**Kick-off: squat rack power cage**

Small gyms and hotel fitness rooms keep asking us for a free-standing power cage. It should let one person squat and press alone, do pull-ups and put the plates away. We expect to sell 600 a year. Works cost should stay under €700.

**Room and delivery**
- Floor space at most 1,800 x 1,800 mm and height at most 2,550 mm, with stored plates but without the barbell. Ceilings are 2.7 m.
- No fixing to the floor. It must not tip when all the plates are stored on one side, and must not mark rubber flooring.
- Total mass under 210 kg. Two people carry it in and build it with hand tools, so no single piece may exceed 50 kg.

**Barbell work**
- Standard Olympic bars: shaft 28 to 29 mm, 1,310 mm between the collars. Plates are up to 450 mm across with a 50.5 mm bore.
- The lifter walks in with nothing to step over, and has at least 800 mm between front and rear posts.
- The bar can rest at heights from 450 mm or lower to at least 1,500 mm. Safety catches cover 500 to 1,500 mm. Steps are no coarser than 120 mm.
- Heights are changed by hand, with no tools and no small parts to lose. A knock from the bar must not free a rest or a catch.
- Rests and catches each hold a 300 kg barbell. The catches also stop that barbell after a 250 mm fall.

**Pull-ups**
- Three different hand positions, each for a user of 150 kg. Grips measure 28 to 35 mm across.

**Plate storage**
- At least 300 kg of 450 mm plates.

**Use**
- Indoors, daily, by many users, with sweaty hands and wet wipes.

Processes and suppliers are open.

# The design

**What the cage has to carry**

The brief gives a 300 kg barbell and a 150 kg user, and I allow 60 kg on each storage place. That is 1.5 kN on each bar rest and 750 N on each hand grip. The hardest case is the falling bar. I estimate up to 12 kN at one end of a catch for 300 kg falling 0.25 m, still to be tested.

**Two closed sides, joined behind and above the lifter**

A fully welded cage can't be carried in, since the whole weighs far more than 50 kg. Bolting every joint would put play into the planes that resist front-to-rear sway. So each side is one weldment of two uprights and two rails, about 38 kg. Two crossmembers join the sides. The lower one sits 200 mm behind the rear uprights, centre to centre, and the upper one overhead, so the entrance has no sill. Diagonal braces keep the plan square.

The upper crossmember is centred at 2,214 mm. I don't use the full 2,550 mm, because a user's head rises above the grips.

**Uprights set by the barbell's collars**

The rests and catches wrap round the uprights and reach 61 mm from their centres. With centres 1,166 mm apart, that makes 1,288 mm at most, or at least 11 mm free at each collar.

The upright is flat-oval S355 tube, 100 x 50 x 3 mm, with its flat faces to front and rear. A 75 mm square tube of the same wall has about 864 mm² of steel against 743 mm², and needs pins 25 mm longer. Fourteen 30 mm holes at 100 mm pitch take 28 mm pins. At 12 kN on one wall, bearing is 12,000 / (28 x 3) = 143 MPa.

**Rests and catches that lock by their own weight**

Spring latches would work, but they add parts and can stick, and the cost aim speaks against them. Instead each hook hangs from one welded pin, with a U round the upright below it. Swing it 90 degrees, pull it out, and hang it in another hole. Its weight swings it back. Both sides use the same hook. A 120-degree vee with rubber pads centres the bar.

For the catches, a loose pipe through front and rear uprights is cheaper, but needs about a metre of free floor to draw it out. I use a beam that hangs from two pins and comes off like the hook. Its tube is 45 x 75 x 4 mm S355. With 12 kN at mid-span, the moment is 12,000 x 958 / 4 = 2.9 kN m, or about 180 MPa. The front bracket works harder, at an estimated 300 MPa. That rules out S235, so the beam's tube and plates are S355. A rubber strip protects the bar.

**Plates on leaning rear legs**

Storage on the rear uprights would put the plates in the way of those on a racked bar. So a 60 x 4 mm leg has its foot 566 mm behind each rear upright, centre to centre, and leans 7 degrees towards it. It also lengthens the base. A vertical leg would keep the upper plates further back, but needs a half-metre arm at its top.

Each leg has four horns at 470 mm pitch, which clears 450 mm plates. They are 38 x 5 mm chromed tube and pass through both walls of the leg.

With 240 kg on one side only, the load's centre is about 50 mm outside the foot plate. That is 12 kg m of tipping against 190 x 0.67 = 127 kg m from the cage. Even 300 kg at the horns' tips, 0.143 m outside the plate, would make only 43 kg m.

**Three pairs of pull-up grips**

Curved, hanging and straight handles give three hand positions. All are 28 mm S355 bar, passed through a tube and welded. The curved pair is worst: 750 N at 0.2 m from the tube gives 150 N m, or about 70 MPa. The curved bars rise 4 degrees, since at 8 their holes would cut into the tube's corners. The straight ones lie level, so that their sleeves slide on below the curved grips. Rubber sleeves of 33.5 mm are glued on between an aluminium collar and a screwed cap.

**Bolting thin tube without crushing it**

An M10 bolt at 40 N m pulls about 20 kN, more than a bare 3 mm tube wall should bear. A 15 x 2 mm spacer therefore slips through the wall under the bolt's head and bears on the far wall. Its stress is 20,000 / 82 = 245 MPa, so it is S355. Slots in the upper storage flanges and brace plates take up 3 mm of welding error each way.

**Making 600 a year without dies for steel**

Forged hooks or special tube would need tooling that 600 cages pay back slowly. The cost aim therefore favours stock tube and flat plate.

- Tubes are sawn and drilled in jigs, so ends are plain cuts. The storage rail is coped to its leg. The legs are mandrel-bent, and their angled ends milled.
- Plates are laser-cut. The hook plate and beam bracket are then bent, with a 12 mm inside radius in 10 mm plate.
- Weldments are MIG-welded in jigs and powder-coated, so closed tubes have vents.
- Pins, collars and grip caps are turned.
- Foot covers, pads and bumpers are moulded rubber. Grip sleeves and beam strips are extruded, so each keeps one section throughout.
- Polyethylene wear strips for the lower rails are routed.

Screws, nuts, washers, rivet nuts and tube caps are bought.

**Building it in the room**

1. Welded and coated frames arrive with caps, wear strips and foot covers fitted.
2. Bolt a storage frame to each side.
3. Join the sides with the lower crossmember, then lift the upper one over the top rails and lower it until its lips rest on them.
4. Square the cage and tighten all 28 frame bolts.
5. Fit the horns, then hang the beams and hooks.

**Check against the brief**

- Size: met, 1,632 x 1,644 x 2,269 mm, and about 1,775 mm deep with 450 mm plates stored. The limit is 1,800 x 1,800 x 2,550 mm.
- Mass: estimated at 190 kg, to be weighed. Heaviest piece: met, about 38 kg of the 50 allowed.
- Two people, hand tools: to be tested. The upper crossmember weighs about 23 kg, too much for one person to hold overhead while the other bolts. So its four end plates have lips that rest on the top rails and carry it while it is bolted.
- No tipping with one side loaded: met by the sum above. Floor marking: rubber under all six feet, to be tested.
- Olympic bar: met, 1,288 mm across hooks and beams, with 1,310 between the collars.
- Entrance and depth: met, no sill and 908 mm between posts, where 800 is the least.
- Heights: met. The bar rests at about 357 to 1,657 mm, the catch surfaces lie at 410 to 1,710 mm, and steps are 100 mm. The brief asks for 450 to 1,500, 500 to 1,500 and at most 120. On the same upright, a hook and a beam must hang at least three holes apart.
- Changing by hand, safe from knocks: met by shape, since a hook must swing about 50 degrees, and a beam about 80, before it can be pulled out. A hanging beam can slide 4.5 mm.
- 300 kg at rest: to be proof-loaded. The 250 mm fall: to be tested.
- Pull-ups: three positions and 33.5 to 35 mm across, met (three, and 28 to 35 mm). The 150 kg load is to be tested. The curved handles are the weak spot: in a one-handed catch I estimate 410 MPa at the surface of a 25 mm bar, above yield, and a weld life near 190,000 full cycles at 150 kg. Their 28 mm bar brings that to 410 x (25/28)³ = 292 MPa, below yield, and the weld life to about 190,000 x (28/25)⁹ = 527,000 cycles. The weld still runs onto the rounding of the tube's corners, so its life is to be tested too, against a number of pulls still to be set.
- Storage: met, also beside a loaded bar, with 360 kg of 450 mm plates on the lower three pairs of horns, if 20 kg plates are at most 187 / 3 = 62 mm thick. Two 25 kg plates on each of these horns, up to 93 mm thick, make the 300 kg required. A bar pushed against the hooks' back pads comes within 477 mm of the third pair, which clears two 450 mm plates. With the legs 60 mm further forward and leaning 10 degrees, it would come within 435 mm of the second pair and 354 mm of the third, and a 450 mm plate on a top horn would meet the upright. The top pair takes 450 mm plates when no loaded bar is in the hooks, and 380 mm beside one. Each horn has only 187 mm of usable length, the price of keeping the load near the feet. A plate slammed on may bring the leg near yield, to be tested.
- Sweat and wet wipes: not shown. The pins can rub through the powder coat in the uprights' holes, so rust protection there has to be chosen, then tried with the rubber and glue against sweat and cleaner.
- Works cost under €700: not costed. Pieces, welding and coating must be priced at 600 a year before release. Stock sections, identical hooks and the absence of latches serve the cost aim.

design.py (build123d, millimetres) builds the pieces and their assembly, and ends with product, the parts list, where each made piece names the folder of its shop programs. Its other words: bodies: what moves as one, the first standing still; joins: how the copies of a body hold; joints: a tree, each at 0 in the pose drawn; stops: copies that meet at the end of a range; order: each copy with the way it comes from, and how far; show: about six seconds of the product at work; carries: the load of its use; yearly: how many are made in a year; spec: the ratings, loads, sizes and flows of such a product.

FILE: design.py
"""Power cage with plate storage and pull-up handles. The open front looks toward -y."""
from math import cos, radians, sin, tan

from build123d import *


# Stock
WALL, HEAVY_WALL, TUBE_R = 3, 4, 5                # walls
SMALL_W, SMALL_H = 45, 75                         # top rails, cross tubes, beams; braces are 45 square
LARGE_W, LARGE_H = 50, 100                        # bottom and storage rails
PLATE_T, CORNER_R = 8, 10
HANGER_T = 10                                     # the plates of hooks and beams
BEND_R = 12                                       # inside radius of bent plate
M2_5, M6, M10, M6_HOLE, M10_HOLE = 2.5, 6, 10, 6.6, 11
M6_SINK, WASHER_T, SPRING_T = 13.5, 2, 2.2
SPACER_D, SPACER_HOLE = 15, 15.5                  # a spacer slips through the wall under each bolt's head and clamps the far wall to its flange
SLOT_L = 17                                       # slots under the washers take up the weldments' tolerance
NOTCH_D = 12                                      # vents at the tubes' ends
VENT_D, DRAIN_D = 6, 22                           # vents and drains in hidden faces

# Feet
FOOT_L, FOOT_W, FOOT_T = 175, 115, 6
COVER_L, COVER_W, COVER_H, SOLE_T, COVER_R = 180, 120, 16, 7.5, 2
COVER_LIP = 3                                     # its rim reaches this far over the plate
COVER_WALL = (COVER_L - FOOT_L) / 2               # the sole is ribbed to the same wall
SOLE_HOLE = 48                                    # the leg drains through the sole
TREAD_W, TREAD_DEPTH, TREAD_PITCH, TREADS = 3, 1, 12, 14
FOOT_Z = SOLE_T + FOOT_T

# Side frames
WIDTH, DEPTH = 1166, 958                          # upright centres; the hooks fit the 1310 between an Olympic bar's collars
OVAL_W, OVAL_D, UPRIGHT_L = 100, 50, 2252
HOLE_D, HOLE_Z, HOLE_PITCH, HOLES = 30, 495, 100, 14
TOP_Z, BOTTOM_Z = 2214, 200                       # rail centres
RAIL_L = DEPTH - OVAL_D
STRIP_L, STRIP_T, STRIP_PITCH = 880, 5, 380
STRIP_SLOT = 2.5                                  # the outer holes let the strip grow when warm
RIVET_D, RIVET_HEAD, RIVET_L, RIVET_THREAD = 9, 10, 12.5, 8    # M6 rivet nuts under the strip
CAP_T = 3
SKIRT_L, SKIRT_T, SKIRT_PLAY = 15, 1.5, 1.5
FINS, FIN_PITCH, FIN_H, FIN_GRIP = 3, 4, 1, 0.4

# Storage frames
LEG_D, LEG_Y, LEAN, LEG_BEND, LEG_R = 60, 566, 7, 58, 145    # the leg has the heavy wall, for the horns' seats
LEG_TOP_Z, UPPER_PITCH, LOWER_PITCH, FLANGE_W = 2006, 130, 160, 68
FLANGE_END, WINDOW_W, WINDOW_H = 17, 36, 50
COPE_BACK = 18                                    # the rail's tips end this far from the leg's axis
FLANGE_Y = OVAL_D / 2 + PLATE_T
# Horns take Olympic plates with a 50.5 bore. To clear a loaded bar in the hooks: 450 across on the lower three, 380 on the top one
HORN_D, HORN_L, HORN_FIRST, HORN_PITCH, HORNS = 38, 260, 283, 470, 4
HORN_WALL, SEAT_D = 5, 38.5                       # the bolt screws into the horn's wall and clamps it to both rims of its seat
BUMPER_D, BUMPER_BORE, BUMPER_T, BUMPER_R = 75, 37.5, 13, 6

# Crossmembers
UPPER_Y, LOWER_Y = -424, 200
CROSS_FLANGE_L, BOLTS_Y, BOLTS_Z = 200, 160, 50
BRACE_ANGLE, BRACE_RUN, BRACE_BOLT = 34, 200, 407
BRACE_PLATE_L, BRACE_PLATE_H, BRACE_PLATE_END, BRACE_DRAIN = 146, SMALL_H, 30, 70
RAIL_LIP_L, RAIL_LIP_W, RAIL_LIP_T = 80, 30, 5    # lips carry the upper crossmember on the top rails while it is bolted
BRACE_L = BRACE_RUN / sin(radians(BRACE_ANGLE))
UPPER_L, LOWER_L = (WIDTH - rail - 2 * PLATE_T for rail in (SMALL_W, LARGE_W))

# Handles: length behind the tube's axis, first straight, bend angle, last straight
CORE_D, CORE_R, CORE_CHAMFER = 28, 60, 1
CORE_HOLE, CORE_TAP, GRIP_BORE = 28.25, 20, 28.9
CURVED, CURVED_X, CURVED_RISE, CURVED_ROLL = (42, 164, 45, 114), 130, 4, 10
HANGING, HANGING_X, HANGING_Y, HANGING_TOE = (29, 33, 100, 182), 349, -14, 20
STRAIGHT, STRAIGHT_AT, STRAIGHT_TOE = (28, 235), 258, 12
SLEEVE_D, SLEEVE_BORE, SHORT_L, MEDIUM_L, LONG_L = 33.5, 27.5, 140, 180, 260
COLLAR_D, COLLAR_L, SET_L = 35, 10, 3
GRIP_CAP_D, GRIP_CAP_L, GRIP_CAP_END, GRIP_CAP_R, BREAK = 33.8, 15, 5, 3, 0.5

# Hooks and beams; heights are from the pin's axis
PIN_D, PIN_CHAMFER, BEAM_PIN_L, PIN_PROUD = 28, 2, 76, 6
HOOK_PIN_L, HOOK_RETURN = 68, 10
SPIGOT_D, SPIGOT_CHAMFER, PIN_HOLE = 25, 1, 25.5  # a pin's shoulder seats on the back of its plate
PIN_SUNK = 5                                      # the hook pin's fillet weld lies in the hole, under the pad
PLAY = 0.5                                        # between a hanger and the upright
WRAP_X, WRAP_H = OVAL_W / 2 + 1, 120
HOOK_HOLE, BEAM_HOLE = 11, 4                      # the holes in use, counted from 0
HOOK_W, HOOK_TOP, HOOK_BOTTOM, HOOK_GAP = 75, 50, -190, 52
VEE, STUB_Z, STUB_L, LIP_L, LIP_BEYOND = 30, -129, 72, 116, 61
PAD_W, PAD_T, PAD_R, BACK_PAD_L, CRADLE_PAD_L, PAD_GAP = 70, 10, 2, 175, 55, 6
PAD_PITCH_X, PAD_PITCH_Z, PAD_BORE = 40, 115, 22
LINER_T, LINER_INSET, STUB_TAP = 2, 2, 13         # the screws clamp a steel liner that is moulded into each pad
PAD_SCREW_L = 10                                  # the tips stay inside the hook's plate, off the upright
HANGER_W, HANGER_TOP, HANGER_BOTTOM, BRACKET_X, BRACKET_GAP = 65, 31, -174, 39, 55
CHEEK_LAP = 2                                     # an open corner, welded inside and out
BEAM_Z, GUSSET = -131, 40
BEAM_L = DEPTH - BRACKET_GAP - 2 * HANGER_T
RUBBER_L, RUBBER_W, RUBBER_H, RUBBER_T, RUBBER_R = 800, 53.5, 20, 10, 8

SIDES = (-1, 1)
START = (Align.CENTER, Align.CENTER, Align.MIN)


def aim(origin, z_dir, x_dir=None):
    return Plane(origin=origin, x_dir=x_dir, z_dir=z_dir).location


def rise(plan, slope):
    """The direction that points `plan` degrees from +x and `slope` degrees upward."""
    return Vector(1, 0, 0).rotate(Axis.Y, -slope).rotate(Axis.Z, plan)


def box_tube(w, h, start, end, wall=WALL, mitres=(0, 0)):
    """Rectangular tube along x, w along y; a mitre moves the cut by its tangent times y."""
    with BuildPart() as tube:
        with BuildSketch(Plane.YZ.offset(start - w)):
            RectangleRounded(w, h, TUBE_R)
            RectangleRounded(w - 2 * wall, h - 2 * wall, TUBE_R - wall, mode=Mode.SUBTRACT)
        extrude(amount=end - start + 2 * w)
        split(bisect_by=Plane((start, 0, 0), z_dir=rise(-mitres[0], 0)), keep=Keep.TOP)
        split(bisect_by=Plane((end, 0, 0), z_dir=rise(-mitres[1], 0)), keep=Keep.BOTTOM)
    return tube.part


def drill(d, places, depth=None):
    with Locations(*places):
        Hole(d / 2, depth)


def across(points):
    """Places for holes along y, from their x and z."""
    return [aim((x, 0, z), (0, -1, 0)) for x, z in points]


def bolt_holes(points, width, side):
    """Holes along y through a tube; in the wall on that side they are opened for the spacers."""
    drill(M10_HOLE, across(points))
    drill(SPACER_HOLE, [aim((x, side * width / 2, z), (0, side, 0)) for x, z in points], 2 * WALL)


def four_bolts(x):
    return [(x + i * BOLTS_Y / 2, j * BOLTS_Z / 2) for i in SIDES for j in SIDES]


# Side frames. Rails run from the rear upright toward the front; storage rails from it toward the rear.
PIN_HOLES = [(0, HOLE_Z - FOOT_Z + i * HOLE_PITCH) for i in range(HOLES)]
STORAGE_BOLTS = [z + i * pitch / 2 for z, pitch in ((LEG_TOP_Z, UPPER_PITCH), (BOTTOM_Z, LOWER_PITCH)) for i in SIDES]
UPRIGHT_BOLTS = [(0, z - FOOT_Z) for z in STORAGE_BOLTS]
TOP_RAIL_BOLTS = four_bolts(-UPPER_Y) + [(BRACE_BOLT - UPPER_Y, 0)]
BOTTOM_RAIL_BOLTS = [(BRACE_BOLT - LOWER_Y, 0)]
STORAGE_RAIL_BOLTS = four_bolts(LOWER_Y)
STRIP_SCREWS = [DEPTH / 2 + i * STRIP_PITCH for i in (-1, 0, 1)]


def make_front_upright():
    with BuildPart() as upright:
        with BuildSketch():
            SlotOverall(OVAL_W, OVAL_D)
            SlotOverall(OVAL_W - 2 * WALL, OVAL_D - 2 * WALL, mode=Mode.SUBTRACT)
        extrude(amount=UPRIGHT_L)
        drill(HOLE_D, across(PIN_HOLES))
    return upright.part


def make_rear_upright():
    with BuildPart() as upright:
        add(make_front_upright())
        bolt_holes(UPRIGHT_BOLTS, OVAL_D, -1)
    return upright.part


def make_top_rail():
    with BuildPart() as rail:
        add(box_tube(SMALL_W, SMALL_H, OVAL_D / 2, OVAL_D / 2 + RAIL_L))
        bolt_holes(TOP_RAIL_BOLTS, SMALL_W, 1)
    return rail.part


def make_bottom_rail():
    # The rivet nuts' holes pass both walls, so it serves either side; the lower ones drain it
    with BuildPart() as rail:
        add(box_tube(LARGE_W, LARGE_H, OVAL_D / 2, OVAL_D / 2 + RAIL_L))
        bolt_holes(BOTTOM_RAIL_BOLTS, LARGE_W, 1)
        with Locations(*[aim((x, 0, s * LARGE_H / 2), (0, 0, s)) for x in STRIP_SCREWS for s in SIDES]):
            CounterSinkHole(RIVET_D / 2, RIVET_HEAD / 2, 2 * WALL, counter_sink_angle=90)
    return rail.part


def spacer(width):
    with BuildPart() as tube:
        Cylinder(SPACER_D / 2, width - WALL, align=(Align.CENTER, Align.CENTER, Align.MAX))
        Hole(M10_HOLE / 2)
    return tube.part


def make_long_spacer():
    return spacer(LARGE_W)


def make_short_spacer():
    return spacer(SMALL_W)


def make_wear_strip():
    with BuildPart() as strip:
        with Locations((DEPTH / 2, 0, 0)):
            Box(STRIP_L, LARGE_W, STRIP_T, align=START)
        with Locations((STRIP_SCREWS[1], 0, STRIP_T)):
            CounterSinkHole(M6_HOLE / 2, M6_SINK / 2, counter_sink_angle=90)
        for d, depth, taper in ((M6_HOLE, STRIP_T, 0), (M6_SINK, (M6_SINK - M6_HOLE) / 2, 45)):
            with BuildSketch(Plane.XY.offset(STRIP_T)), Locations(*[(x, 0) for x in STRIP_SCREWS[::2]]):
                SlotCenterToCenter(STRIP_SLOT, d)
            extrude(amount=-depth, taper=taper, mode=Mode.SUBTRACT)
    return strip.part


def make_foot_plate():
    with BuildPart() as plate:
        with BuildSketch():
            SlotOverall(FOOT_L, FOOT_W)
        extrude(amount=FOOT_T)
        Hole(DRAIN_D / 2)
    return plate.part


def make_foot_cover():
    with BuildPart() as cover:
        with BuildSketch():
            SlotOverall(COVER_L, COVER_W)
        extrude(amount=COVER_H)
        fillet(cover.edges().filter_by(Plane.XY), COVER_R)
        with BuildSketch(Plane.XY.offset(SOLE_T)):
            SlotOverall(FOOT_L, FOOT_W)
        extrude(amount=FOOT_T, mode=Mode.SUBTRACT)
        with BuildSketch(Plane.XY.offset(FOOT_Z)):
            SlotOverall(FOOT_L - 2 * COVER_LIP, FOOT_W - 2 * COVER_LIP)
        extrude(amount=COVER_H, mode=Mode.SUBTRACT)
        with BuildSketch():
            with GridLocations(TREAD_PITCH, 0, TREADS, 1):
                Rectangle(TREAD_PITCH - TREAD_W, COVER_W)
            SlotOverall(FOOT_L, FOOT_W, mode=Mode.INTERSECT)
        extrude(amount=SOLE_T - COVER_WALL, mode=Mode.SUBTRACT)
        drill(SOLE_HOLE, [(i * (COVER_L - COVER_W) / 2, 0) for i in SIDES])
        with GridLocations(TREAD_PITCH, 0, TREADS, 1):
            Box(TREAD_W, COVER_W, TREAD_DEPTH, align=START, mode=Mode.SUBTRACT)
    return cover.part


# Storage frames. The leg's origin is the middle of its foot, and z runs up its long straight.
LEG_FLOOR, LEG_FACE, LEG_END = (Vector(v).rotate(Axis.X, -LEAN) for v in ((0, 0, 1), (0, 1, 0), (0, FLANGE_Y - LEG_Y, LEG_TOP_Z - FOOT_Z)))
LEG_OUT = rise(-90, 90 - LEG_BEND)
LEG_KNEE = LEG_END - LEG_OUT * (LEG_END.Y / LEG_OUT.Y)
HORN_SEATS = [HORN_FIRST + i * HORN_PITCH for i in range(HORNS)]
COPE_X = LEG_Y - (BOTTOM_Z - FOOT_Z) * tan(radians(LEAN))
COPE = aim((COPE_X, 0, 0), rise(180, 90 - LEAN))
STORAGE_RAIL_END = COPE_X - COPE_BACK / cos(radians(LEAN))


def make_storage_leg():
    with BuildPart() as leg:
        with BuildLine() as path:
            FilletPolyline((0, 0, -LEG_D), LEG_KNEE, LEG_END + LEG_OUT * LEG_D, radius=LEG_R)
        with BuildSketch(Plane.XY.offset(-LEG_D)):
            Circle(LEG_D / 2)
            Circle(LEG_D / 2 - HEAVY_WALL, mode=Mode.SUBTRACT)
        sweep(path=path.wire())
        split(bisect_by=Plane((0, 0, 0), z_dir=LEG_FLOOR))
        split(bisect_by=Plane(LEG_END, z_dir=LEG_FACE))
        drill(SEAT_D, [aim((0, 0, z), (1, 0, 0)) for z in HORN_SEATS], LEG_D)
        drill(M10_HOLE, [aim((0, -LEG_D / 2, z), (0, -1, 0)) for z in HORN_SEATS], 2 * HEAVY_WALL)
    return leg.part


def storage_rail(side):
    with BuildPart() as rail:
        add(box_tube(LARGE_W, LARGE_H, FLANGE_Y, COPE_X))
        split(bisect_by=Plane((STORAGE_RAIL_END, 0, 0), z_dir=rise(0, LEAN)), keep=Keep.BOTTOM)
        drill(LEG_D, [COPE])
        bolt_holes(STORAGE_RAIL_BOLTS, LARGE_W, side)
    return rail.part


def make_left_storage_rail():
    return storage_rail(1)


def make_right_storage_rail():
    return storage_rail(-1)


def two_bolt_flange(pitch, window_w, window_h, slotted=False):
    with BuildPart() as flange:
        with BuildSketch() as outline:
            SlotOverall(pitch + 2 * FLANGE_END, FLANGE_W + 2 * CORNER_R, rotation=90)
            Rectangle(FLANGE_W, 2 * pitch, mode=Mode.INTERSECT)
            fillet(outline.vertices().filter_by(lambda v: abs(v.X) > FLANGE_W / 4), CORNER_R)
            SlotOverall(window_h, window_w, rotation=90, mode=Mode.SUBTRACT)
            with GridLocations(0, pitch, 1, 2):
                if slotted:
                    SlotOverall(SLOT_L, M10_HOLE, rotation=90, mode=Mode.SUBTRACT)
                else:
                    Circle(M10_HOLE / 2, mode=Mode.SUBTRACT)
        extrude(amount=PLATE_T)
    return flange.part


def make_upper_flange():
    return two_bolt_flange(UPPER_PITCH, WINDOW_W, WINDOW_H, slotted=True)


def make_lower_flange():
    return two_bolt_flange(LOWER_PITCH, DRAIN_D, WINDOW_W)


def make_horn():
    with BuildPart() as horn:
        with BuildSketch(Plane.XY.offset(-LEG_D / 2)):
            Circle(HORN_D / 2)
            Circle(HORN_D / 2 - HORN_WALL, mode=Mode.SUBTRACT)
        extrude(amount=HORN_L)
        drill(M10, [aim((HORN_D / 2, 0, 0), (1, 0, 0))], 2 * HORN_WALL)
    return horn.part


def make_horn_bumper():
    with BuildPart() as bumper:
        Cylinder(BUMPER_D / 2, BUMPER_T, align=START)
        fillet(bumper.edges().filter_by(GeomType.CIRCLE), BUMPER_R)
        Hole(BUMPER_BORE / 2)
    return bumper.part


# Crossmembers. A handle's origin lies at mid-height of the tube that it passes through.
CURVED_AT = [aim((s * CURVED_X, 0, 0), rise(-90, CURVED_RISE), (s, 0, 0)) * Rot(0, 0, s * CURVED_ROLL) for s in SIDES]
HANGING_AT = [aim((s * HANGING_X, HANGING_Y, 0), (0, 0, -1), rise(-90 - s * HANGING_TOE, 0)) for s in SIDES]
STRAIGHT_IN = aim((STRAIGHT_AT, 0, 0), rise(270 + STRAIGHT_TOE - BRACE_ANGLE, 0))
BRACE_MITRES = (BRACE_ANGLE, BRACE_ANGLE - 90)


def cross_tube(length):
    with BuildPart() as tube:
        add(box_tube(SMALL_H, SMALL_W, -length / 2, length / 2))
        drill(NOTCH_D, [(s * length / 2, 0, 0) for s in SIDES])
    return tube.part


def make_lower_cross_tube():
    return cross_tube(LOWER_L)


def make_upper_cross_tube():
    with BuildPart() as tube:
        add(cross_tube(UPPER_L))
        drill(CORE_HOLE, CURVED_AT + HANGING_AT)
    return tube.part


def make_cross_flange():
    with BuildPart() as flange:
        with BuildSketch() as outline:
            Circle(CROSS_FLANGE_L / 2)
            Rectangle(2 * CROSS_FLANGE_L, SMALL_H, mode=Mode.INTERSECT)
            fillet(outline.vertices().filter_by(lambda v: abs(v.Y) > SMALL_H / 4), TUBE_R)
        extrude(amount=PLATE_T)
        drill(M10_HOLE, four_bolts(0))
        Hole(DRAIN_D / 2)
    return flange.part


def make_lower_brace():
    return box_tube(SMALL_W, SMALL_W, 0, BRACE_L, HEAVY_WALL, BRACE_MITRES)


def make_upper_brace():
    with BuildPart() as brace:
        add(make_lower_brace())
        drill(CORE_HOLE, [STRAIGHT_IN])
        drill(NOTCH_D, [(BRACE_L, 0, 0)])
    return brace.part


def make_brace_plate():
    with BuildPart() as plate:
        with BuildSketch():
            with Locations((BRACE_PLATE_L / 2 - BRACE_PLATE_END, 0)):
                RectangleRounded(BRACE_PLATE_L, BRACE_PLATE_H, CORNER_R)
            SlotOverall(SLOT_L, M10_HOLE, mode=Mode.SUBTRACT)
        extrude(amount=PLATE_T)
        drill(DRAIN_D, [(BRACE_DRAIN, 0)])
    return plate.part


def make_rail_lip():
    with BuildPart() as lip:
        with BuildSketch():
            RectangleRounded(RAIL_LIP_W, RAIL_LIP_L, TUBE_R)
        extrude(amount=RAIL_LIP_T)
    return lip.part


def tip(handle):
    """The free end of a handle, z pointing out of it."""
    if len(handle) == 2:
        return Pos(0, 0, handle[1])
    _, first, angle, last = handle
    return Pos(CORE_R, 0, first) * Rot(0, angle, 0) * Pos(-CORE_R, 0, last)


def bent(start, first, angle, last, d, bore=0):
    """A round bar or tube that runs up z from `start` to `first`, bends toward +x and goes on for `last`."""
    with BuildPart() as bar:
        with BuildLine(Plane.XZ) as path:
            Line((0, start), (0, first))
            arc = JernArc((0, first), (0, 1), CORE_R, -angle)
            PolarLine((CORE_R * (1 - cos(radians(angle))), first + CORE_R * sin(radians(angle))), last, 90 - angle)
        with BuildSketch(Plane.XY.offset(start)):
            Circle(d / 2)
            if bore:
                Circle(bore / 2, mode=Mode.SUBTRACT)
        sweep(path=path.wire())
    return bar.part


def handle_core(handle):
    with BuildPart() as core:
        if len(handle) == 2:
            with Locations((0, 0, -handle[0])):
                Cylinder(CORE_D / 2, sum(handle), align=START)
        else:
            add(bent(-handle[0], *handle[1:], CORE_D))
        chamfer(core.faces().filter_by(GeomType.PLANE).edges(), CORE_CHAMFER)
        drill(M6, [tip(handle)], CORE_TAP)
    return core.part


def make_curved_handle():
    return handle_core(CURVED)


def make_hanging_handle():
    return handle_core(HANGING)


def make_straight_handle():
    return handle_core(STRAIGHT)


CUP = GRIP_CAP_L - GRIP_CAP_END
CURVED_SLEEVE = (CURVED[1] + CORE_R * radians(CURVED[2]) + CURVED[3] - CUP - LONG_L, CURVED[1], CURVED[2], CURVED[3] - CUP)


def sleeve(length):
    # Sleeves are stretched on over wet grip adhesive, which bonds them to the bar
    with BuildPart() as tube:
        Cylinder(SLEEVE_D / 2, length, align=START)
        Hole(SLEEVE_BORE / 2)
    return tube.part


def make_short_sleeve():
    return sleeve(SHORT_L)


def make_medium_sleeve():
    return sleeve(MEDIUM_L)


def make_curved_sleeve():
    # A straight length of the same tube, made and drawn with the bend that its handle gives it
    return bent(*CURVED_SLEEVE, SLEEVE_D, SLEEVE_BORE)


def make_grip_collar():
    with BuildPart() as collar:
        Cylinder(COLLAR_D / 2, COLLAR_L, align=START)
        chamfer(collar.edges().filter_by(GeomType.CIRCLE), BREAK)
        Hole(GRIP_BORE / 2)
        drill(M2_5, across([(0, COLLAR_L / 2)]))
    return collar.part


def make_grip_cap():
    with BuildPart() as cap:
        Cylinder(GRIP_CAP_D / 2, GRIP_CAP_L, align=START)
        fillet(cap.edges().sort_by(Axis.Z)[-1], GRIP_CAP_R)
        Hole(GRIP_BORE / 2, CUP)
        with Locations((0, 0, GRIP_CAP_L)):
            CounterSinkHole(M6_HOLE / 2, M6_SINK / 2, counter_sink_angle=90)
    return cap.part


# Hooks and beams. Their origin is on the pin's axis, in the hanger's back face.
BACK_PAD_Z = HOOK_TOP - BACK_PAD_L / 2
BACK_SCREWS = [(i * PAD_PITCH_X / 2, j * PAD_PITCH_Z / 2) for i in SIDES for j in SIDES]
CRADLE_SCREWS = [(i * PAD_PITCH_X / 2, 0) for i in SIDES]
BACK_PAD, CRADLE_PAD = (BACK_PAD_L, CORNER_R, BACK_SCREWS), (CRADLE_PAD_L, 2 * PAD_R, CRADLE_SCREWS)
PAD_AT = PAD_GAP + CRADLE_PAD_L / 2               # from the bottom of the vee
STUB_CUT = SMALL_W / 2 * tan(radians(VEE))
STUB_TAPS = [(STUB_L - PAD_AT, SMALL_W / 2, x) for x, _ in CRADLE_SCREWS]
LIP_TAPS = [(x, -PAD_AT, 0) for x, _ in CRADLE_SCREWS]

HOOK_PIN, BEAM_PIN = (HOOK_PIN_L, HANGER_T - PIN_SUNK), (BEAM_PIN_L, HANGER_T + PIN_PROUD)
GUSSET_H = GUSSET * sin(radians(45))
BEAM_VENTS = [GUSSET / 3, BEAM_L / 2]


def cheek(y, left, right, bottom, top, rounded):
    """A plate whose back face lies at y; `rounded` picks the corners to round, by their x and z."""
    with BuildPart() as plate:
        with BuildSketch(Plane.XZ.offset(-y)) as outline:
            with Locations((left, bottom)):
                Rectangle(right - left, top - bottom, align=Align.MIN)
            fillet(outline.vertices().filter_by(lambda v: rounded(v.X, v.Y)), CORNER_R)
        extrude(amount=HANGER_T)
    return plate.part

def wrap(side, start, gap, bottom):
    """The U that reaches round one edge of the upright, from x = start outward."""
    with BuildPart() as u:
        with BuildSketch(Plane.XY.offset(bottom)):
            with Locations((0, gap / 2)):
                RectangleRounded(2 * (WRAP_X + HANGER_T), gap + 2 * HANGER_T, BEND_R + HANGER_T)
                RectangleRounded(2 * WRAP_X, gap, BEND_R, mode=Mode.SUBTRACT)
        extrude(amount=WRAP_H)
        split(bisect_by=Plane((side * start, 0, 0), z_dir=(side, 0, 0)))
    return u.part


def make_hook_plate():
    with BuildPart() as plate:
        add(cheek(0, -HOOK_W / 2, HOOK_W / 2, HOOK_BOTTOM, HOOK_TOP, lambda x, z: x > 0 or z > 0))
        drill(PIN_HOLE, across([(0, 0)]))
        drill(M10, across([(x, BACK_PAD_Z + z) for x, z in BACK_SCREWS]))
        add(wrap(-1, HOOK_W / 2, HOOK_GAP, HOOK_BOTTOM))
        add(cheek(HOOK_GAP + HANGER_T, -HOOK_W / 2, HOOK_RETURN, HOOK_BOTTOM, HOOK_BOTTOM + WRAP_H, lambda x, z: x > 0))
    return plate.part


def make_hook_stub():
    # Solid, to take the threads of its pad
    with BuildPart() as stub:
        with BuildSketch():
            Polygon((0, SMALL_W / 2), (2 * STUB_CUT, -SMALL_W / 2), (STUB_L - 2 * STUB_CUT, -SMALL_W / 2), (STUB_L, SMALL_W / 2), align=None)
        extrude(amount=HOOK_W / 2, both=True)
        drill(M10, [aim(p, (0, 1, 0)) for p in STUB_TAPS], STUB_TAP)
    return stub.part


def make_hook_lip():
    with BuildPart() as lip:
        with BuildSketch():
            with Locations((0, LIP_L / 2 - LIP_BEYOND)):
                RectangleRounded(HOOK_W, LIP_L, 2 * PAD_R)
        extrude(amount=-HANGER_T)
        drill(M10, LIP_TAPS)
    return lip.part


def pin(length, spigot):
    """Its shoulder lies at z = 0."""
    with BuildPart() as rod:
        Cylinder(PIN_D / 2, length, align=START)
        Cylinder(SPIGOT_D / 2, spigot, align=(Align.CENTER, Align.CENTER, Align.MAX))
        chamfer(rod.edges().sort_by(Axis.Z)[-1], PIN_CHAMFER)
        chamfer(rod.edges().sort_by(Axis.Z)[0], SPIGOT_CHAMFER)
    return rod.part


def make_hook_pin():
    return pin(*HOOK_PIN)


def make_beam_pin():
    return pin(*BEAM_PIN)


def liner(length, corner, screws):
    with BuildPart() as steel:
        with BuildSketch():
            RectangleRounded(PAD_W - 2 * LINER_INSET, length - 2 * LINER_INSET, corner - LINER_INSET)
        extrude(amount=LINER_T)
        drill(M10_HOLE, screws)
    return steel.part


def pad(length, corner, screws):
    with BuildPart() as rubber:
        with BuildSketch():
            RectangleRounded(PAD_W, length, corner)
        extrude(amount=PAD_T)
        fillet(rubber.edges().group_by(Axis.Z)[-1], PAD_R)
        drill(PAD_BORE, screws)
        add(liner(length, corner, screws), mode=Mode.SUBTRACT)
    return rubber.part


def make_back_liner():
    return liner(*BACK_PAD)


def make_back_pad():
    return pad(*BACK_PAD)


def make_cradle_liner():
    return liner(*CRADLE_PAD)


def make_cradle_pad():
    return pad(*CRADLE_PAD)


def make_beam_tube():
    with BuildPart() as tube:
        add(box_tube(SMALL_W, SMALL_H, 0, BEAM_L, HEAVY_WALL))
        drill(VENT_D, [(x, 0, SMALL_H / 2) for x in BEAM_VENTS], 2 * HEAVY_WALL)
    return tube.part


def make_beam_hanger():
    with BuildPart() as hanger:
        add(cheek(0, -HANGER_W / 2, HANGER_W / 2, HANGER_BOTTOM, HANGER_TOP, lambda x, z: True))
        drill(PIN_HOLE, across([(0, 0)]))
    return hanger.part


def make_beam_bracket():
    # Cold-forming S355MC, which takes this bend
    with BuildPart() as bracket:
        add(cheek(0, -HANGER_W / 2, BRACKET_X, HANGER_BOTTOM, HANGER_TOP, lambda x, z: x < 0 or z > 0))
        drill(PIN_HOLE, across([(0, 0)]))
        add(wrap(1, BRACKET_X, 2 * BRACKET_GAP, HANGER_BOTTOM))
        split(bisect_by=Plane.XZ.offset(-BRACKET_GAP))
    return bracket.part


def make_beam_cheek():
    # The rear side of the bracket's U is welded on, since the U is too deep for the brake
    return cheek(BRACKET_GAP + HANGER_T, -HANGER_W / 2, WRAP_X + CHEEK_LAP, HANGER_BOTTOM, HANGER_BOTTOM + WRAP_H, lambda x, z: x < 0)


def make_beam_gusset():
    """A corner cut from one side of the square tube."""
    return box_tube(SMALL_W, SMALL_W, SMALL_W / 2 - GUSSET_H, GUSSET_H - SMALL_W / 2, HEAVY_WALL, (-45, 45))


def make_beam_strip():
    # It is glued to the tube
    with BuildPart() as strip:
        with BuildSketch(Plane.YZ) as section:
            with Locations((0, RUBBER_T - RUBBER_H / 2)):
                Rectangle(RUBBER_W, RUBBER_H)
            fillet(section.vertices().group_by(Axis.Y)[-1], RUBBER_R)
            with Locations((0, -SMALL_H / 2)):
                RectangleRounded(SMALL_W, SMALL_H, TUBE_R, mode=Mode.SUBTRACT)
        extrude(amount=RUBBER_L / 2, both=True)
    return strip.part


# Bought parts
def key_socket(af, top, depth):
    with BuildSketch(Plane.XY.offset(top)) as socket:
        RegularPolygon(af / 2, 6, major_radius=False)
    return extrude(socket.sketch, amount=-depth, mode=Mode.SUBTRACT)


def make_button_screw(length):
    """ISO 7380 M10"""
    with BuildPart() as screw:
        with BuildSketch(Plane.XZ):
            with BuildLine():
                Polyline((3.5, 5.5), (0, 5.5), (0, -length), (M10 / 2, -length), (M10 / 2, 0), (8.75, 0), (8.75, 0.8))
                RadiusArc((3.5, 5.5), (8.75, 0.8), 9)
            make_face()
        revolve(axis=Axis.Z)
        key_socket(6, 5.5, 3.2)
    return screw.part


def make_countersunk_screw():
    """ISO 10642 M6 x 20"""
    with BuildPart() as screw:
        with BuildSketch(Plane.XZ):
            Polygon((0, 0), (0, -20), (M6 / 2, -20), (M6 / 2, -3.72), (6.72, 0), align=None)
        revolve(axis=Axis.Z)
        key_socket(4, 0, 2.6)
    return screw.part


def make_set_screw():
    """ISO 4026 M2.5 x 3"""
    with BuildPart() as screw:
        Cylinder(M2_5 / 2, SET_L, align=(Align.CENTER, Align.CENTER, Align.MAX))
        key_socket(1.3, 0, 1.2)
    return screw.part


def make_rivet_nut():
    """M6 with a small countersunk head, as set: its shank has folded out behind the wall."""
    with BuildPart() as nut:
        with BuildSketch(Plane.XZ):
            Polygon((3.5, 0), (3.5, RIVET_THREAD - RIVET_L), (M6 / 2, RIVET_THREAD - RIVET_L), (M6 / 2, -RIVET_L), (RIVET_D / 2, -RIVET_L),
                    (RIVET_D / 2, (RIVET_D - RIVET_HEAD) / 2), (RIVET_HEAD / 2, 0), align=None)
            with Locations((RIVET_D / 2, -WALL)):
                Rectangle(1.5, 1.5, align=(Align.MIN, Align.MAX))
        revolve(axis=Axis.Z)
    return nut.part


def tube_plug(w, d, wall):
    """Ribbed insert for a round or flat-oval tube; the bore bends its thin fins back."""
    def outline(inset):
        return SlotOverall(w - 2 * inset, d - 2 * inset) if w > d else Circle(d / 2 - inset)

    with BuildPart() as cap:
        with BuildSketch():
            outline(0)
        extrude(amount=CAP_T)
        fillet(cap.edges().group_by(Axis.Z)[-1], CAP_T / 2)
        with BuildSketch():
            outline(wall + SKIRT_PLAY)
        extrude(amount=-SKIRT_L)
        for i in range(FINS):
            with BuildSketch(Plane.XY.offset(-CAP_T - i * FIN_PITCH)):
                outline(wall - FIN_GRIP)
            extrude(amount=-FIN_H)
        with BuildSketch():
            outline(wall + SKIRT_PLAY + SKIRT_T)
        extrude(amount=-SKIRT_L, mode=Mode.SUBTRACT)
    return cap.part


def make_upright_cap():
    return tube_plug(OVAL_W, OVAL_D, WALL)


def make_horn_cap():
    return tube_plug(HORN_D, HORN_D, HORN_WALL)


def make_washer(d=20, bore=10.5, t=WASHER_T):
    """ISO 7089 M10"""
    with BuildPart() as washer:
        Cylinder(d / 2, t, align=START)
        Hole(bore / 2)
    return washer.part


def make_spring_washer():
    """DIN 127 M10, pressed flat"""
    with BuildPart() as washer:
        add(make_washer(18.1, 10.2, SPRING_T))
        Box(10, 1, SPRING_T, align=(Align.MIN, Align.CENTER, Align.MIN), mode=Mode.SUBTRACT)
    return washer.part


def make_locknut():
    """ISO 7040 M10"""
    with BuildPart() as nut:
        with BuildSketch():
            RegularPolygon(8, 6, major_radius=False)
        extrude(amount=8.4)
        Cylinder(7.5, 11.4, align=START)
        Hole(M10 / 2)
    return nut.part


# Places; of each pair the left one comes first
REARS = [Pos(s * WIDTH / 2, 0, 0) for s in SIDES]
FRONTS = [p * Pos(0, -DEPTH, 0) for p in REARS]
LEGS = [p * Pos(0, LEG_Y, 0) for p in REARS]
TOP_RAILS = [p * Pos(0, 0, TOP_Z) * Rot(0, 0, -90) for p in REARS]
BOTTOM_RAILS = [p * Pos(0, 0, BOTTOM_Z) * Rot(0, 0, -90) for p in REARS]
OUTWARD = [Rot(90 - 90 * s, 0, 0) for s in SIDES]    # the left rails are turned over
STORAGE_RAILS = [p * Pos(0, 0, BOTTOM_Z) * Rot(0, 0, 90) for p in REARS]
ON_FOOT = Pos(0, 0, FOOT_Z)
LEANING = ON_FOOT * Rot(LEAN, 0, 0)
LOWER, UPPER = Pos(0, LOWER_Y, BOTTOM_Z), Pos(0, UPPER_Y, TOP_Z)
ENDS = [p * Rot(0, 90 - 90 * s, 0) * Pos(length / 2, 0, 0) for p, length in ((LOWER, LOWER_L), (UPPER, UPPER_L)) for s in SIDES]
BRACES = [p * Pos(-BRACE_RUN, -SMALL_H / 2, 0) * Rot(0, 0, BRACE_ANGLE - 90) for p in ENDS]
# Each lip starts halfway across its plate's top edge, which leaves a step for the weld
RAIL_LIPS = [p * Pos(s * (RAIL_LIP_W - SMALL_W - PLATE_T) / 2, UPPER_Y + y, TOP_Z + SMALL_H / 2)
             for y in (0, BRACE_PLATE_L / 2 - BRACE_PLATE_END - BRACE_BOLT) for s, p in zip(SIDES, REARS)]

CURVES, HANGS = [UPPER * p for p in CURVED_AT], [UPPER * p for p in HANGING_AT]
STRAIGHTS = [brace * STRAIGHT_IN for brace in BRACES[2:]]
TIPS = [p * tip(handle) for places, handle in ((CURVES, CURVED), (HANGS, HANGING), (STRAIGHTS, STRAIGHT)) for p in places]
SLEEVE_STARTS = [p * Pos(0, 0, CURVED_SLEEVE[0]) for p in CURVES] + [
    p * Pos(0, 0, -CUP - length) for p, length in zip(TIPS[2:], (SHORT_L, SHORT_L, MEDIUM_L, MEDIUM_L))]
COLLARS = [p * Pos(0, 0, -COLLAR_L) for p in SLEEVE_STARTS]
SET_SCREWS = [p * aim((0, s * (CORE_D / 2 + SET_L), COLLAR_L / 2), (0, s, 0)) for p in COLLARS for s in SIDES]
RIVET_NUTS = [p * Pos(x, 0, LARGE_H / 2) for p in BOTTOM_RAILS for x in STRIP_SCREWS]
SUNK_SCREWS = [p * Pos(0, 0, STRIP_T) for p in RIVET_NUTS] + [p * Pos(0, 0, GRIP_CAP_END) for p in TIPS]

SEATS = [p * LEANING * aim((0, 0, z), (s, 0, 0), (0, -1, 0)) for s, p in zip(SIDES, LEGS) for z in HORN_SEATS]
HORN_PLACES = [p * Pos((SEAT_D - HORN_D) / 2, 0, 0) for p in SEATS]    # the bolt draws the horn to the front of its seat
HORN_BOLTS = [p * aim((LEG_D / 2, 0, 0), (1, 0, 0), (0, 0, 1)) for p in SEATS]


def hung(hole):
    """A pin lies on the bottom of its hole."""
    return [p * Pos(0, -OVAL_D / 2 - PLAY, HOLE_Z + hole * HOLE_PITCH - (HOLE_D - PIN_D) / 2) for p in REARS]


HOOKS, BEAMS = hung(HOOK_HOLE), hung(BEAM_HOLE)
SLOPES = [p * Pos(0, -HANGER_T, STUB_Z) * Rot(VEE, 0, 0) for p in HOOKS]
LIPS = [p * Pos(0, -STUB_L, 0) * Rot(-2 * VEE, 0, 0) for p in SLOPES]
BACK_PADS = [p * Pos(0, -HANGER_T, BACK_PAD_Z) * Rot(90, 0, 0) for p in HOOKS]
CRADLE_PADS = [p for slope, lip in zip(SLOPES, LIPS) for p in (slope * Pos(0, PAD_AT - STUB_L, 0), lip * Pos(0, -PAD_AT, 0))]
PAD_SCREWS = [p * Pos(x, y, LINER_T) for pads, screws in ((BACK_PADS, BACK_SCREWS), (CRADLE_PADS, CRADLE_SCREWS)) for p in pads for x, y in screws]
BEAM_TUBES = [p * Pos(0, -HANGER_T, BEAM_Z) * Rot(0, 0, -90) for p in BEAMS]
GUSSET_AT = Pos(0, 0, SMALL_H / 2) * Rot(90, 0, 0) * Rot(0, 0, -45) * Pos(0, GUSSET_H - SMALL_W / 2, 0)

# Frame bolts: the face under the outer washer, and the length of tube and flange that each clamps
LONG_BOLTS = [(p * aim((0, -OVAL_D / 2, z), (0, -1, 0)), OVAL_D + PLATE_T) for p in REARS for z in STORAGE_BOLTS] + [
    (p * aim((s * LARGE_W / 2, y, BOTTOM_Z + z), (s, 0, 0)), LARGE_W + PLATE_T)
    for s, p in zip(SIDES, REARS) for y, z in four_bolts(LOWER_Y) + [(LOWER_Y - BRACE_BOLT, 0)]]
SHORT_BOLTS = [(p * aim((s * SMALL_W / 2, -y, TOP_Z + z), (s, 0, 0)), SMALL_W + PLATE_T) for s, p in zip(SIDES, REARS) for y, z in TOP_RAIL_BOLTS]
BOLTS = [p for p, _ in LONG_BOLTS + SHORT_BOLTS]
NUTS = [p * Pos(0, 0, -grip) * Rot(180, 0, 0) for p, grip in LONG_BOLTS + SHORT_BOLTS]
ON_WASHER = Pos(0, 0, WASHER_T)


def copies(piece, places, shift=Location()):
    return [p * shift * piece for p in places]


if __name__ == "__main__":
    assembly = Compound(children=[
        *copies(make_rear_upright(), REARS, ON_FOOT),  # Rear upright
        *copies(make_front_upright(), FRONTS, ON_FOOT),  # Front upright
        *copies(make_top_rail(), [p * turn for p, turn in zip(TOP_RAILS, OUTWARD)]),  # Top rail
        *copies(make_bottom_rail(), [p * turn for p, turn in zip(BOTTOM_RAILS, OUTWARD)]),  # Bottom rail
        *copies(make_long_spacer(), BOLTS[:len(LONG_BOLTS)]),  # Long spacer
        *copies(make_short_spacer(), BOLTS[len(LONG_BOLTS):]),  # Short spacer
        *copies(make_wear_strip(), BOTTOM_RAILS, Pos(0, 0, LARGE_H / 2)),  # Wear strip
        *copies(make_foot_plate(), REARS + FRONTS + LEGS, Pos(0, 0, SOLE_T)),  # Foot plate
        *copies(make_foot_cover(), REARS + FRONTS + LEGS),  # Foot cover
        *copies(make_upright_cap(), REARS + FRONTS, Pos(0, 0, FOOT_Z + UPRIGHT_L)),  # Upright cap
        *copies(make_storage_leg(), LEGS, LEANING),  # Storage leg
        STORAGE_RAILS[0] * make_left_storage_rail(),  # Left storage rail-1
        STORAGE_RAILS[1] * make_right_storage_rail(),  # Right storage rail-1
        *copies(make_upper_flange(), REARS, Pos(0, FLANGE_Y, LEG_TOP_Z) * Rot(90, 0, 0)),  # Upper flange
        *copies(make_lower_flange(), REARS, Pos(0, FLANGE_Y, BOTTOM_Z) * Rot(90, 0, 0)),  # Lower flange
        *copies(make_horn(), HORN_PLACES),  # Horn
        *copies(make_horn_bumper(), HORN_PLACES, Pos(0, 0, LEG_D / 2)),  # Horn bumper
        *copies(make_horn_cap(), [p * end for p in HORN_PLACES for end in (Pos(0, 0, HORN_L - LEG_D / 2), Pos(0, 0, -LEG_D / 2) * Rot(180, 0, 0))]),  # Horn cap
        LOWER * make_lower_cross_tube(),  # Lower cross tube-1
        UPPER * make_upper_cross_tube(),  # Upper cross tube-1
        *copies(make_cross_flange(), ENDS, Plane.YZ.location),  # Cross flange
        *copies(make_lower_brace(), BRACES[:2]),  # Lower brace
        *copies(make_upper_brace(), BRACES[2:]),  # Upper brace
        *copies(make_brace_plate(), ENDS, Pos(0, -BRACE_BOLT, 0) * Plane.YZ.location),  # Brace plate
        *copies(make_rail_lip(), RAIL_LIPS),  # Rail lip
        *copies(make_curved_handle(), CURVES),  # Curved handle
        *copies(make_hanging_handle(), HANGS),  # Hanging handle
        *copies(make_straight_handle(), STRAIGHTS),  # Straight handle
        *copies(make_curved_sleeve(), CURVES),  # Curved sleeve
        *copies(make_short_sleeve(), SLEEVE_STARTS[2:4]),  # Short sleeve
        *copies(make_medium_sleeve(), SLEEVE_STARTS[4:]),  # Medium sleeve
        *copies(make_grip_collar(), COLLARS),  # Grip collar
        *copies(make_grip_cap(), TIPS, Pos(0, 0, -CUP)),  # Grip cap
        *copies(make_hook_plate(), HOOKS),  # Hook plate
        *copies(make_hook_stub(), SLOPES, aim((0, 0, -SMALL_W / 2), (-1, 0, 0), (0, -1, 0))),  # Hook stub
        *copies(make_hook_lip(), LIPS),  # Hook lip
        *copies(make_hook_pin(), HOOKS, Rot(-90, 0, 0)),  # Hook pin
        *copies(make_back_liner(), BACK_PADS),  # Back liner
        *copies(make_back_pad(), BACK_PADS),  # Back pad
        *copies(make_cradle_liner(), CRADLE_PADS),  # Cradle liner
        *copies(make_cradle_pad(), CRADLE_PADS),  # Cradle pad
        *copies(make_beam_tube(), BEAM_TUBES),  # Beam tube
        *copies(make_beam_hanger(), BEAMS),  # Beam hanger
        *copies(make_beam_bracket(), BEAMS, Pos(0, -DEPTH, 0)),  # Beam bracket
        *copies(make_beam_cheek(), BEAMS, Pos(0, -DEPTH, 0)),  # Beam cheek
        *copies(make_beam_gusset(), BEAM_TUBES, GUSSET_AT),  # Beam gusset
        *copies(make_beam_pin(), BEAMS + [p * Pos(0, -DEPTH, 0) for p in BEAMS], Rot(-90, 0, 0)),  # Beam pin
        *copies(make_beam_strip(), BEAM_TUBES, Pos(BEAM_L / 2, 0, SMALL_H / 2)),  # Beam strip
        *copies(make_button_screw(75), BOLTS[:len(LONG_BOLTS)], ON_WASHER),  # Long bolt
        *copies(make_button_screw(70), BOLTS[len(LONG_BOLTS):], ON_WASHER),  # Short bolt
        *copies(make_button_screw(30), HORN_BOLTS, Pos(0, 0, WASHER_T + SPRING_T)),  # Horn bolt
        *copies(make_button_screw(PAD_SCREW_L), PAD_SCREWS),  # Pad screw

        *copies(make_countersunk_screw(), SUNK_SCREWS),  # Countersunk screw
        *copies(make_set_screw(), SET_SCREWS),  # Set screw
        *copies(make_rivet_nut(), RIVET_NUTS),  # Rivet nut
        *copies(make_washer(), BOLTS + NUTS + HORN_BOLTS),  # Washer
        *copies(make_spring_washer(), HORN_BOLTS, ON_WASHER),  # Spring washer
        *copies(make_locknut(), NUTS, ON_WASHER),  # Locknut
    ])

STEEL, STRONG_STEEL, ALUMINIUM = "mild steel S235", "structural steel S355", "aluminium 6061-T6"
PAINT, BLACK = "#d8dadd paint", "black rubber"

MADE = {
    (STRONG_STEEL, PAINT): [
        "Rear upright", "Front upright", "Top rail", "Bottom rail", "Left storage rail", "Right storage rail", "Lower cross tube", "Upper cross tube",
        "Lower brace", "Upper brace", "Beam tube", "Beam gusset", "Beam hanger", "Beam bracket",
        "Beam cheek", "Storage leg", "Cross flange", "Curved handle", "Hanging handle", "Straight handle"],
    (STEEL, PAINT): ["Foot plate", "Upper flange", "Lower flange", "Brace plate", "Rail lip", "Hook plate", "Hook stub", "Hook lip", "Hook pin", "Beam pin"],
    (STRONG_STEEL, "chrome"): ["Horn"],
    (STRONG_STEEL, "zinc steel"): ["Long spacer", "Short spacer"],
    (STEEL, "blackened steel"): ["Back liner", "Cradle liner"],
    (ALUMINIUM, "aluminium"): ["Grip collar", "Grip cap"],
    ("rubber", BLACK): ["Foot cover", "Horn bumper", "Back pad", "Cradle pad", "Beam strip", "Curved sleeve", "Short sleeve", "Medium sleeve"],
    ("HDPE", "black plastic"): ["Wear strip"],
}
# Horn bolts and pad, countersunk and set screws go in with thread lock. The set screws are M2.5, for a diameter of thread in the collar
BOUGHT = {
    "Long bolt": "ISO7380 M10x75", "Short bolt": "ISO7380 M10x70", "Horn bolt": "ISO7380 M10x30", "Pad screw": f"ISO7380 M10x{PAD_SCREW_L}",
    "Countersunk screw": "ISO10642 M6x20", "Set screw": "ISO4026 M2.5x3", "Washer": "ISO7089 M10", "Locknut": "ISO7040 M10",
}
pieces = {name: {"folder": name.lower().replace(" ", "_"), "material": material, "finish": finish} for (material, finish), names in MADE.items() for name in names}
pieces |= {name: {"bought": size, "finish": "zinc steel"} for name, size in BOUGHT.items()}
for name, tube, grams in (("Upright cap", f"flat-oval tube {OVAL_W} x {OVAL_D} x {WALL}", 20), ("Horn cap", f"round tube {HORN_D} x {HORN_WALL}", 5)):
    pieces[name] = {"bought": f"ribbed insert for {tube}", "material": "TPE", "finish": "black plastic", "grams": grams}
pieces["Spring washer"] = {"bought": "spring lock washer DIN 127 M10", "material": "spring steel", "finish": "zinc steel", "grams": 3}
pieces["Rivet nut"] = {"bought": "blind rivet nut M6, knurled, small countersunk head", "material": "cold-heading steel C10C", "finish": "zinc steel", "grams": 4,
                       "set": True, "threads": [{"male": False, "d": M6, "pitch": 1, "from": [0, 0, RIVET_THREAD - RIVET_L], "to": [0, 0, -RIVET_L]}]}

LEFT, RIGHT, FRONT, REAR, DOWN, UP = [-1, 0, 0], [1, 0, 0], [0, -1, 0], [0, 1, 0], [0, 0, -1], [0, 0, 1]
SWING, PULL = 90, 100                 # hooks and beams swing clear of the upright, then their pins pull out
HOOK_SWING, BEAM_SWING = 106, 93.5    # here the U meets the upright again
joins, order, bodies, joints, stops = [], [], {"frame": []}, [], []


def put(name, way=UP, travel=60):
    return {"put": [name] if isinstance(name, str) else name, "from": list(way), "travel": travel}


def fix(name, way, travel, how, *others):
    """A step that puts a piece in place and joins it to the others. Welds are MIG fillets, made in jigs; one vee holds a beam's two pins in line."""
    joins.extend([name, other, how] for other in others)
    return put(name, way, travel)


def out(place):
    return (place * Pos(0, 0, 1)).position - place.position


def shoe(n):
    return fix(f"Foot cover-{n}", DOWN, 30, "snap", f"Foot plate-{n}")


def side_frame(n):
    rear, front, top, bottom = (f"{name}-{n}" for name in ("Rear upright", "Front upright", "Top rail", "Bottom rail"))
    return {"group": f"side frame {n}", "steps": [
        put(rear), fix(top, FRONT, 60, "weld", rear), fix(bottom, FRONT, 60, "weld", rear), fix(front, FRONT, 60, "weld", top, bottom),
        fix(f"Foot plate-{n}", DOWN, 30, "weld", rear), fix(f"Foot plate-{n + 2}", DOWN, 30, "weld", front),
        *[fix(f"Rivet nut-{3 * n - i}", UP, 20, "stake", bottom) for i in range(3)],
        fix(f"Upright cap-{n}", UP, 30, "press", rear), fix(f"Upright cap-{n + 2}", UP, 30, "press", front),
        put(f"Wear strip-{n}"), put([f"Countersunk screw-{3 * n - i}" for i in range(3)]), shoe(n), shoe(n + 2)]}


def storage_frame(n, rail):
    leg = f"Storage leg-{n}"
    return {"group": f"storage frame {n}", "steps": [
        put(leg), fix(rail, FRONT, 60, "weld", leg), fix(f"Upper flange-{n}", FRONT, 30, "weld", leg),
        fix(f"Lower flange-{n}", FRONT, 30, "weld", rail), fix(f"Foot plate-{n + 4}", DOWN, 30, "weld", leg), shoe(n + 4)]}


def crossmember(tube, braces, first):
    steps = [put(tube)]
    for n, (brace, way) in enumerate(zip(braces, (LEFT, RIGHT)), first):
        steps += [fix(f"Cross flange-{n}", way, 30, "weld", tube), fix(brace, FRONT, 60, "weld", tube), fix(f"Brace plate-{n}", way, 30, "weld", brace)]
    return steps


def handles(braces):
    cores = [f"{kind} handle-{n}" for kind in ("Curved", "Hanging", "Straight") for n in (1, 2)]
    sleeves = [f"{kind} sleeve-{n}" for kind in ("Curved", "Short", "Medium") for n in (1, 2)]
    steps = [fix(core, out(p), 90, "weld", tube) for core, p, tube in zip(cores, CURVES + HANGS + STRAIGHTS, ["Upper cross tube-1"] * 4 + braces)]
    for n, (core, rubber, end) in enumerate(zip(cores, sleeves, TIPS), 1):
        collar, grip = put(f"Grip collar-{n}", out(end), 220), fix(rubber, out(end), 200, "glue", core)
        if core.startswith("Curved"):
            steps += [{"group": f"grip {n}", "steps": [put(rubber), put(f"Grip collar-{n}", -out(CURVES[n - 1]), 20)]}, {"put": [f"@grip {n}"], "along": core}]
        else:
            steps += [collar, grip]
        steps += [put(f"Grip cap-{n}", out(end), 20), put(f"Countersunk screw-{n + 6}", out(end), 25)]
        steps += [put(f"Set screw-{k}", out(SET_SCREWS[k - 1]), 8) for k in (2 * n - 1, 2 * n)]
    return steps


def bolt_up(numbers):
    """Frame bolts that all enter from one side, with their spacers, washers and locknuts; 40 N m."""
    way = out(BOLTS[numbers[0] - 1])
    spacers, bolts = ([f"Long {kind}-{n}" if n <= len(LONG_BOLTS) else f"Short {kind}-{n - len(LONG_BOLTS)}" for n in numbers] for kind in ("spacer", "bolt"))
    return [put(spacers, way, 60), put([f"Washer-{n}" for n in numbers], way, 10), put(bolts, way, 85),
            put([f"Washer-{n + len(BOLTS)}" for n in numbers], -way, 18), put([f"Locknut-{n}" for n in numbers], -way, 18)]


def horn(n):
    """Its bolt is tightened to 15 N m, which flattens the spring washer and doesn't dent the leg."""
    tube, way, front = f"Horn-{n}", out(SEATS[n - 1]), out(HORN_BOLTS[n - 1])
    return [put(tube, way, 80), put(f"Washer-{n + 2 * len(BOLTS)}", front, 10), put(f"Spring washer-{n}", front, 10), put(f"Horn bolt-{n}", front, 40),
            fix(f"Horn bumper-{n}", way, HORN_L, "press", tube),
            fix(f"Horn cap-{2 * n - 1}", way, 25, "press", tube), fix(f"Horn cap-{2 * n}", -way, 25, "press", tube)]


def lined(kind, n, way):
    steel = f"{kind} liner-{n}"
    return [{"group": f"{kind} pad {n}", "steps": [put(steel), fix(f"{kind} pad-{n}", way, 20, "overmould", steel)]}, put(f"@{kind} pad {n}", way, 20)]


def hook(n):
    plate, stub = f"Hook plate-{n}", f"Hook stub-{n}"
    steps = [put(plate), fix(f"Hook pin-{n}", REAR, 20, "weld", plate), fix(stub, FRONT, 30, "weld", plate), fix(f"Hook lip-{n}", FRONT, 30, "weld", stub),
             *lined("Back", n, FRONT), put([f"Pad screw-{4 * n - i}" for i in range(4)], FRONT, 20)]
    for k in (2 * n - 1, 2 * n):
        way = out(CRADLE_PADS[k - 1])
        steps += [*lined("Cradle", k, way), put([f"Pad screw-{2 * k + 7}", f"Pad screw-{2 * k + 8}"], way, 20)]
    return steps


def beam(n):
    tube, hanger, end, bracket = (f"Beam {name}-{n}" for name in ("tube", "hanger", "cheek", "bracket"))
    return [put(tube), fix(hanger, REAR, 30, "weld", tube), fix(end, FRONT, 30, "weld", tube), fix(bracket, FRONT, 30, "weld", end),
            fix(f"Beam gusset-{n}", UP, 130, "weld", tube, hanger),
            fix(f"Beam pin-{n}", REAR, 100, "weld", hanger), fix(f"Beam pin-{n + 2}", REAR, 100, "weld", bracket), fix(f"Beam strip-{n}", UP, 30, "glue", tube)]


def hang(name, steps, place, axis, most, stop):
    """Its weight holds it down, with its U round the upright; it comes off by a swing and a pull."""
    at = list(place.position)
    bodies[name] = [copy for step in steps for inner in step.get("steps", [step]) for copy in inner["put"] if copy[0] != "@"]
    joints.append({"name": name, "type": "turn-slide", "on": "frame", "moves": name, "at": at, "axis": FRONT, "about": axis,
                   "range": {"turn": [0, most], "slide": [0, PULL]}, "after": {f"{name}.turn": SWING}, "comes_out": True, "holds_by": "hand"})
    # The U has up to 1 mm of play at each stop
    stops.extend({"joint": f"{name}.turn", "at": end, "between": stop} for end in (0, most))
    return [{"group": name, "steps": steps}, {"put": [f"@{name}"], "turn": {"at": at, "axis": axis, "angle": SWING},
                                              "path": [[0, -PULL, 0], [-300 * axis[1], 0, 0], [0, -DEPTH - PULL, 0]]}]


UPPER_BRACES = ["Upper brace-1", "Upper brace-2"]
LIPPED = ["Cross flange-3", "Cross flange-4", "Brace plate-3", "Brace plate-4"]
# Each weldment is coated before anything else goes on it. The frame bolts stay loose until the cage is square, then all are tightened
order += [
    side_frame(1), storage_frame(1, "Left storage rail-1"),
    {"group": "right side", "steps": [side_frame(2), storage_frame(2, "Right storage rail-1"),
                                      put("@side frame 2"), put("@storage frame 2", REAR), *bolt_up(range(5, 9))]},
    {"group": "lower crossmember", "steps": crossmember("Lower cross tube-1", ["Lower brace-1", "Lower brace-2"], 1)},
    {"group": "upper crossmember", "steps": crossmember("Upper cross tube-1", UPPER_BRACES, 3) + [
        fix(f"Rail lip-{n}", UP, 30, "weld", plate) for n, plate in enumerate(LIPPED, 1)] + handles(UPPER_BRACES)},
    put("@side frame 1"), put("@storage frame 1", REAR), *bolt_up(range(1, 5)),
    put("@lower crossmember", RIGHT), *bolt_up(range(9, 14)), put("@right side", RIGHT), *bolt_up(range(14, 19)),
    put("@upper crossmember", UP, 200), *bolt_up(range(19, 24)), *bolt_up(range(24, 29)),
    *[step for n in range(1, 2 * HORNS + 1) for step in horn(n)]]
for n, side in enumerate(("left", "right"), 1):
    order += hang(f"{side} beam", beam(n), BEAMS[n - 1], FRONT, BEAM_SWING, [f"Beam bracket-{n}", f"Front upright-{n}"])
    order += hang(f"{side} hook", hook(n), HOOKS[n - 1], REAR, HOOK_SWING, [f"Hook plate-{n}", f"Rear upright-{n}"])

product = {
    "name": "Power cage", "yearly": 600, "pieces": pieces, "bodies": bodies, "joins": joins, "joints": joints, "stops": stops, "order": order,
    "show": [{"move": {"left hook.turn": SWING, "right hook.turn": SWING, "left beam.turn": SWING, "right beam.turn": SWING}, "seconds": 1.5},
             {"move": {"left hook.slide": PULL, "right hook.slide": PULL, "left beam.slide": PULL, "right beam.slide": PULL}, "seconds": 1.5},
             {"move": {"left hook.slide": 0, "right hook.slide": 0, "left beam.slide": 0, "right beam.slide": 0}, "seconds": 1.5},
             {"move": {"left hook.turn": 0, "right hook.turn": 0, "left beam.turn": 0, "right beam.turn": 0}, "seconds": 1.5}],
    "carries": [{"on": [f"Cradle pad-{n}" for n in range(1, 5)], "newtons": 3000},    # a 300 kg barbell
                {"on": ["Beam strip-1", "Beam strip-2"], "newtons": 3000},
                *[{"on": [f"{kind} sleeve-1", f"{kind} sleeve-2"], "newtons": 1500} for kind in ("Curved", "Short", "Medium")],    # a 150 kg user
                {"on": [f"Horn-{n}" for n in range(1, 2 * HORNS + 1)], "newtons": 4800}],    # 60 kg of plates on each horn
    "spec": {"size": [1632, 1644, 2269]},
}
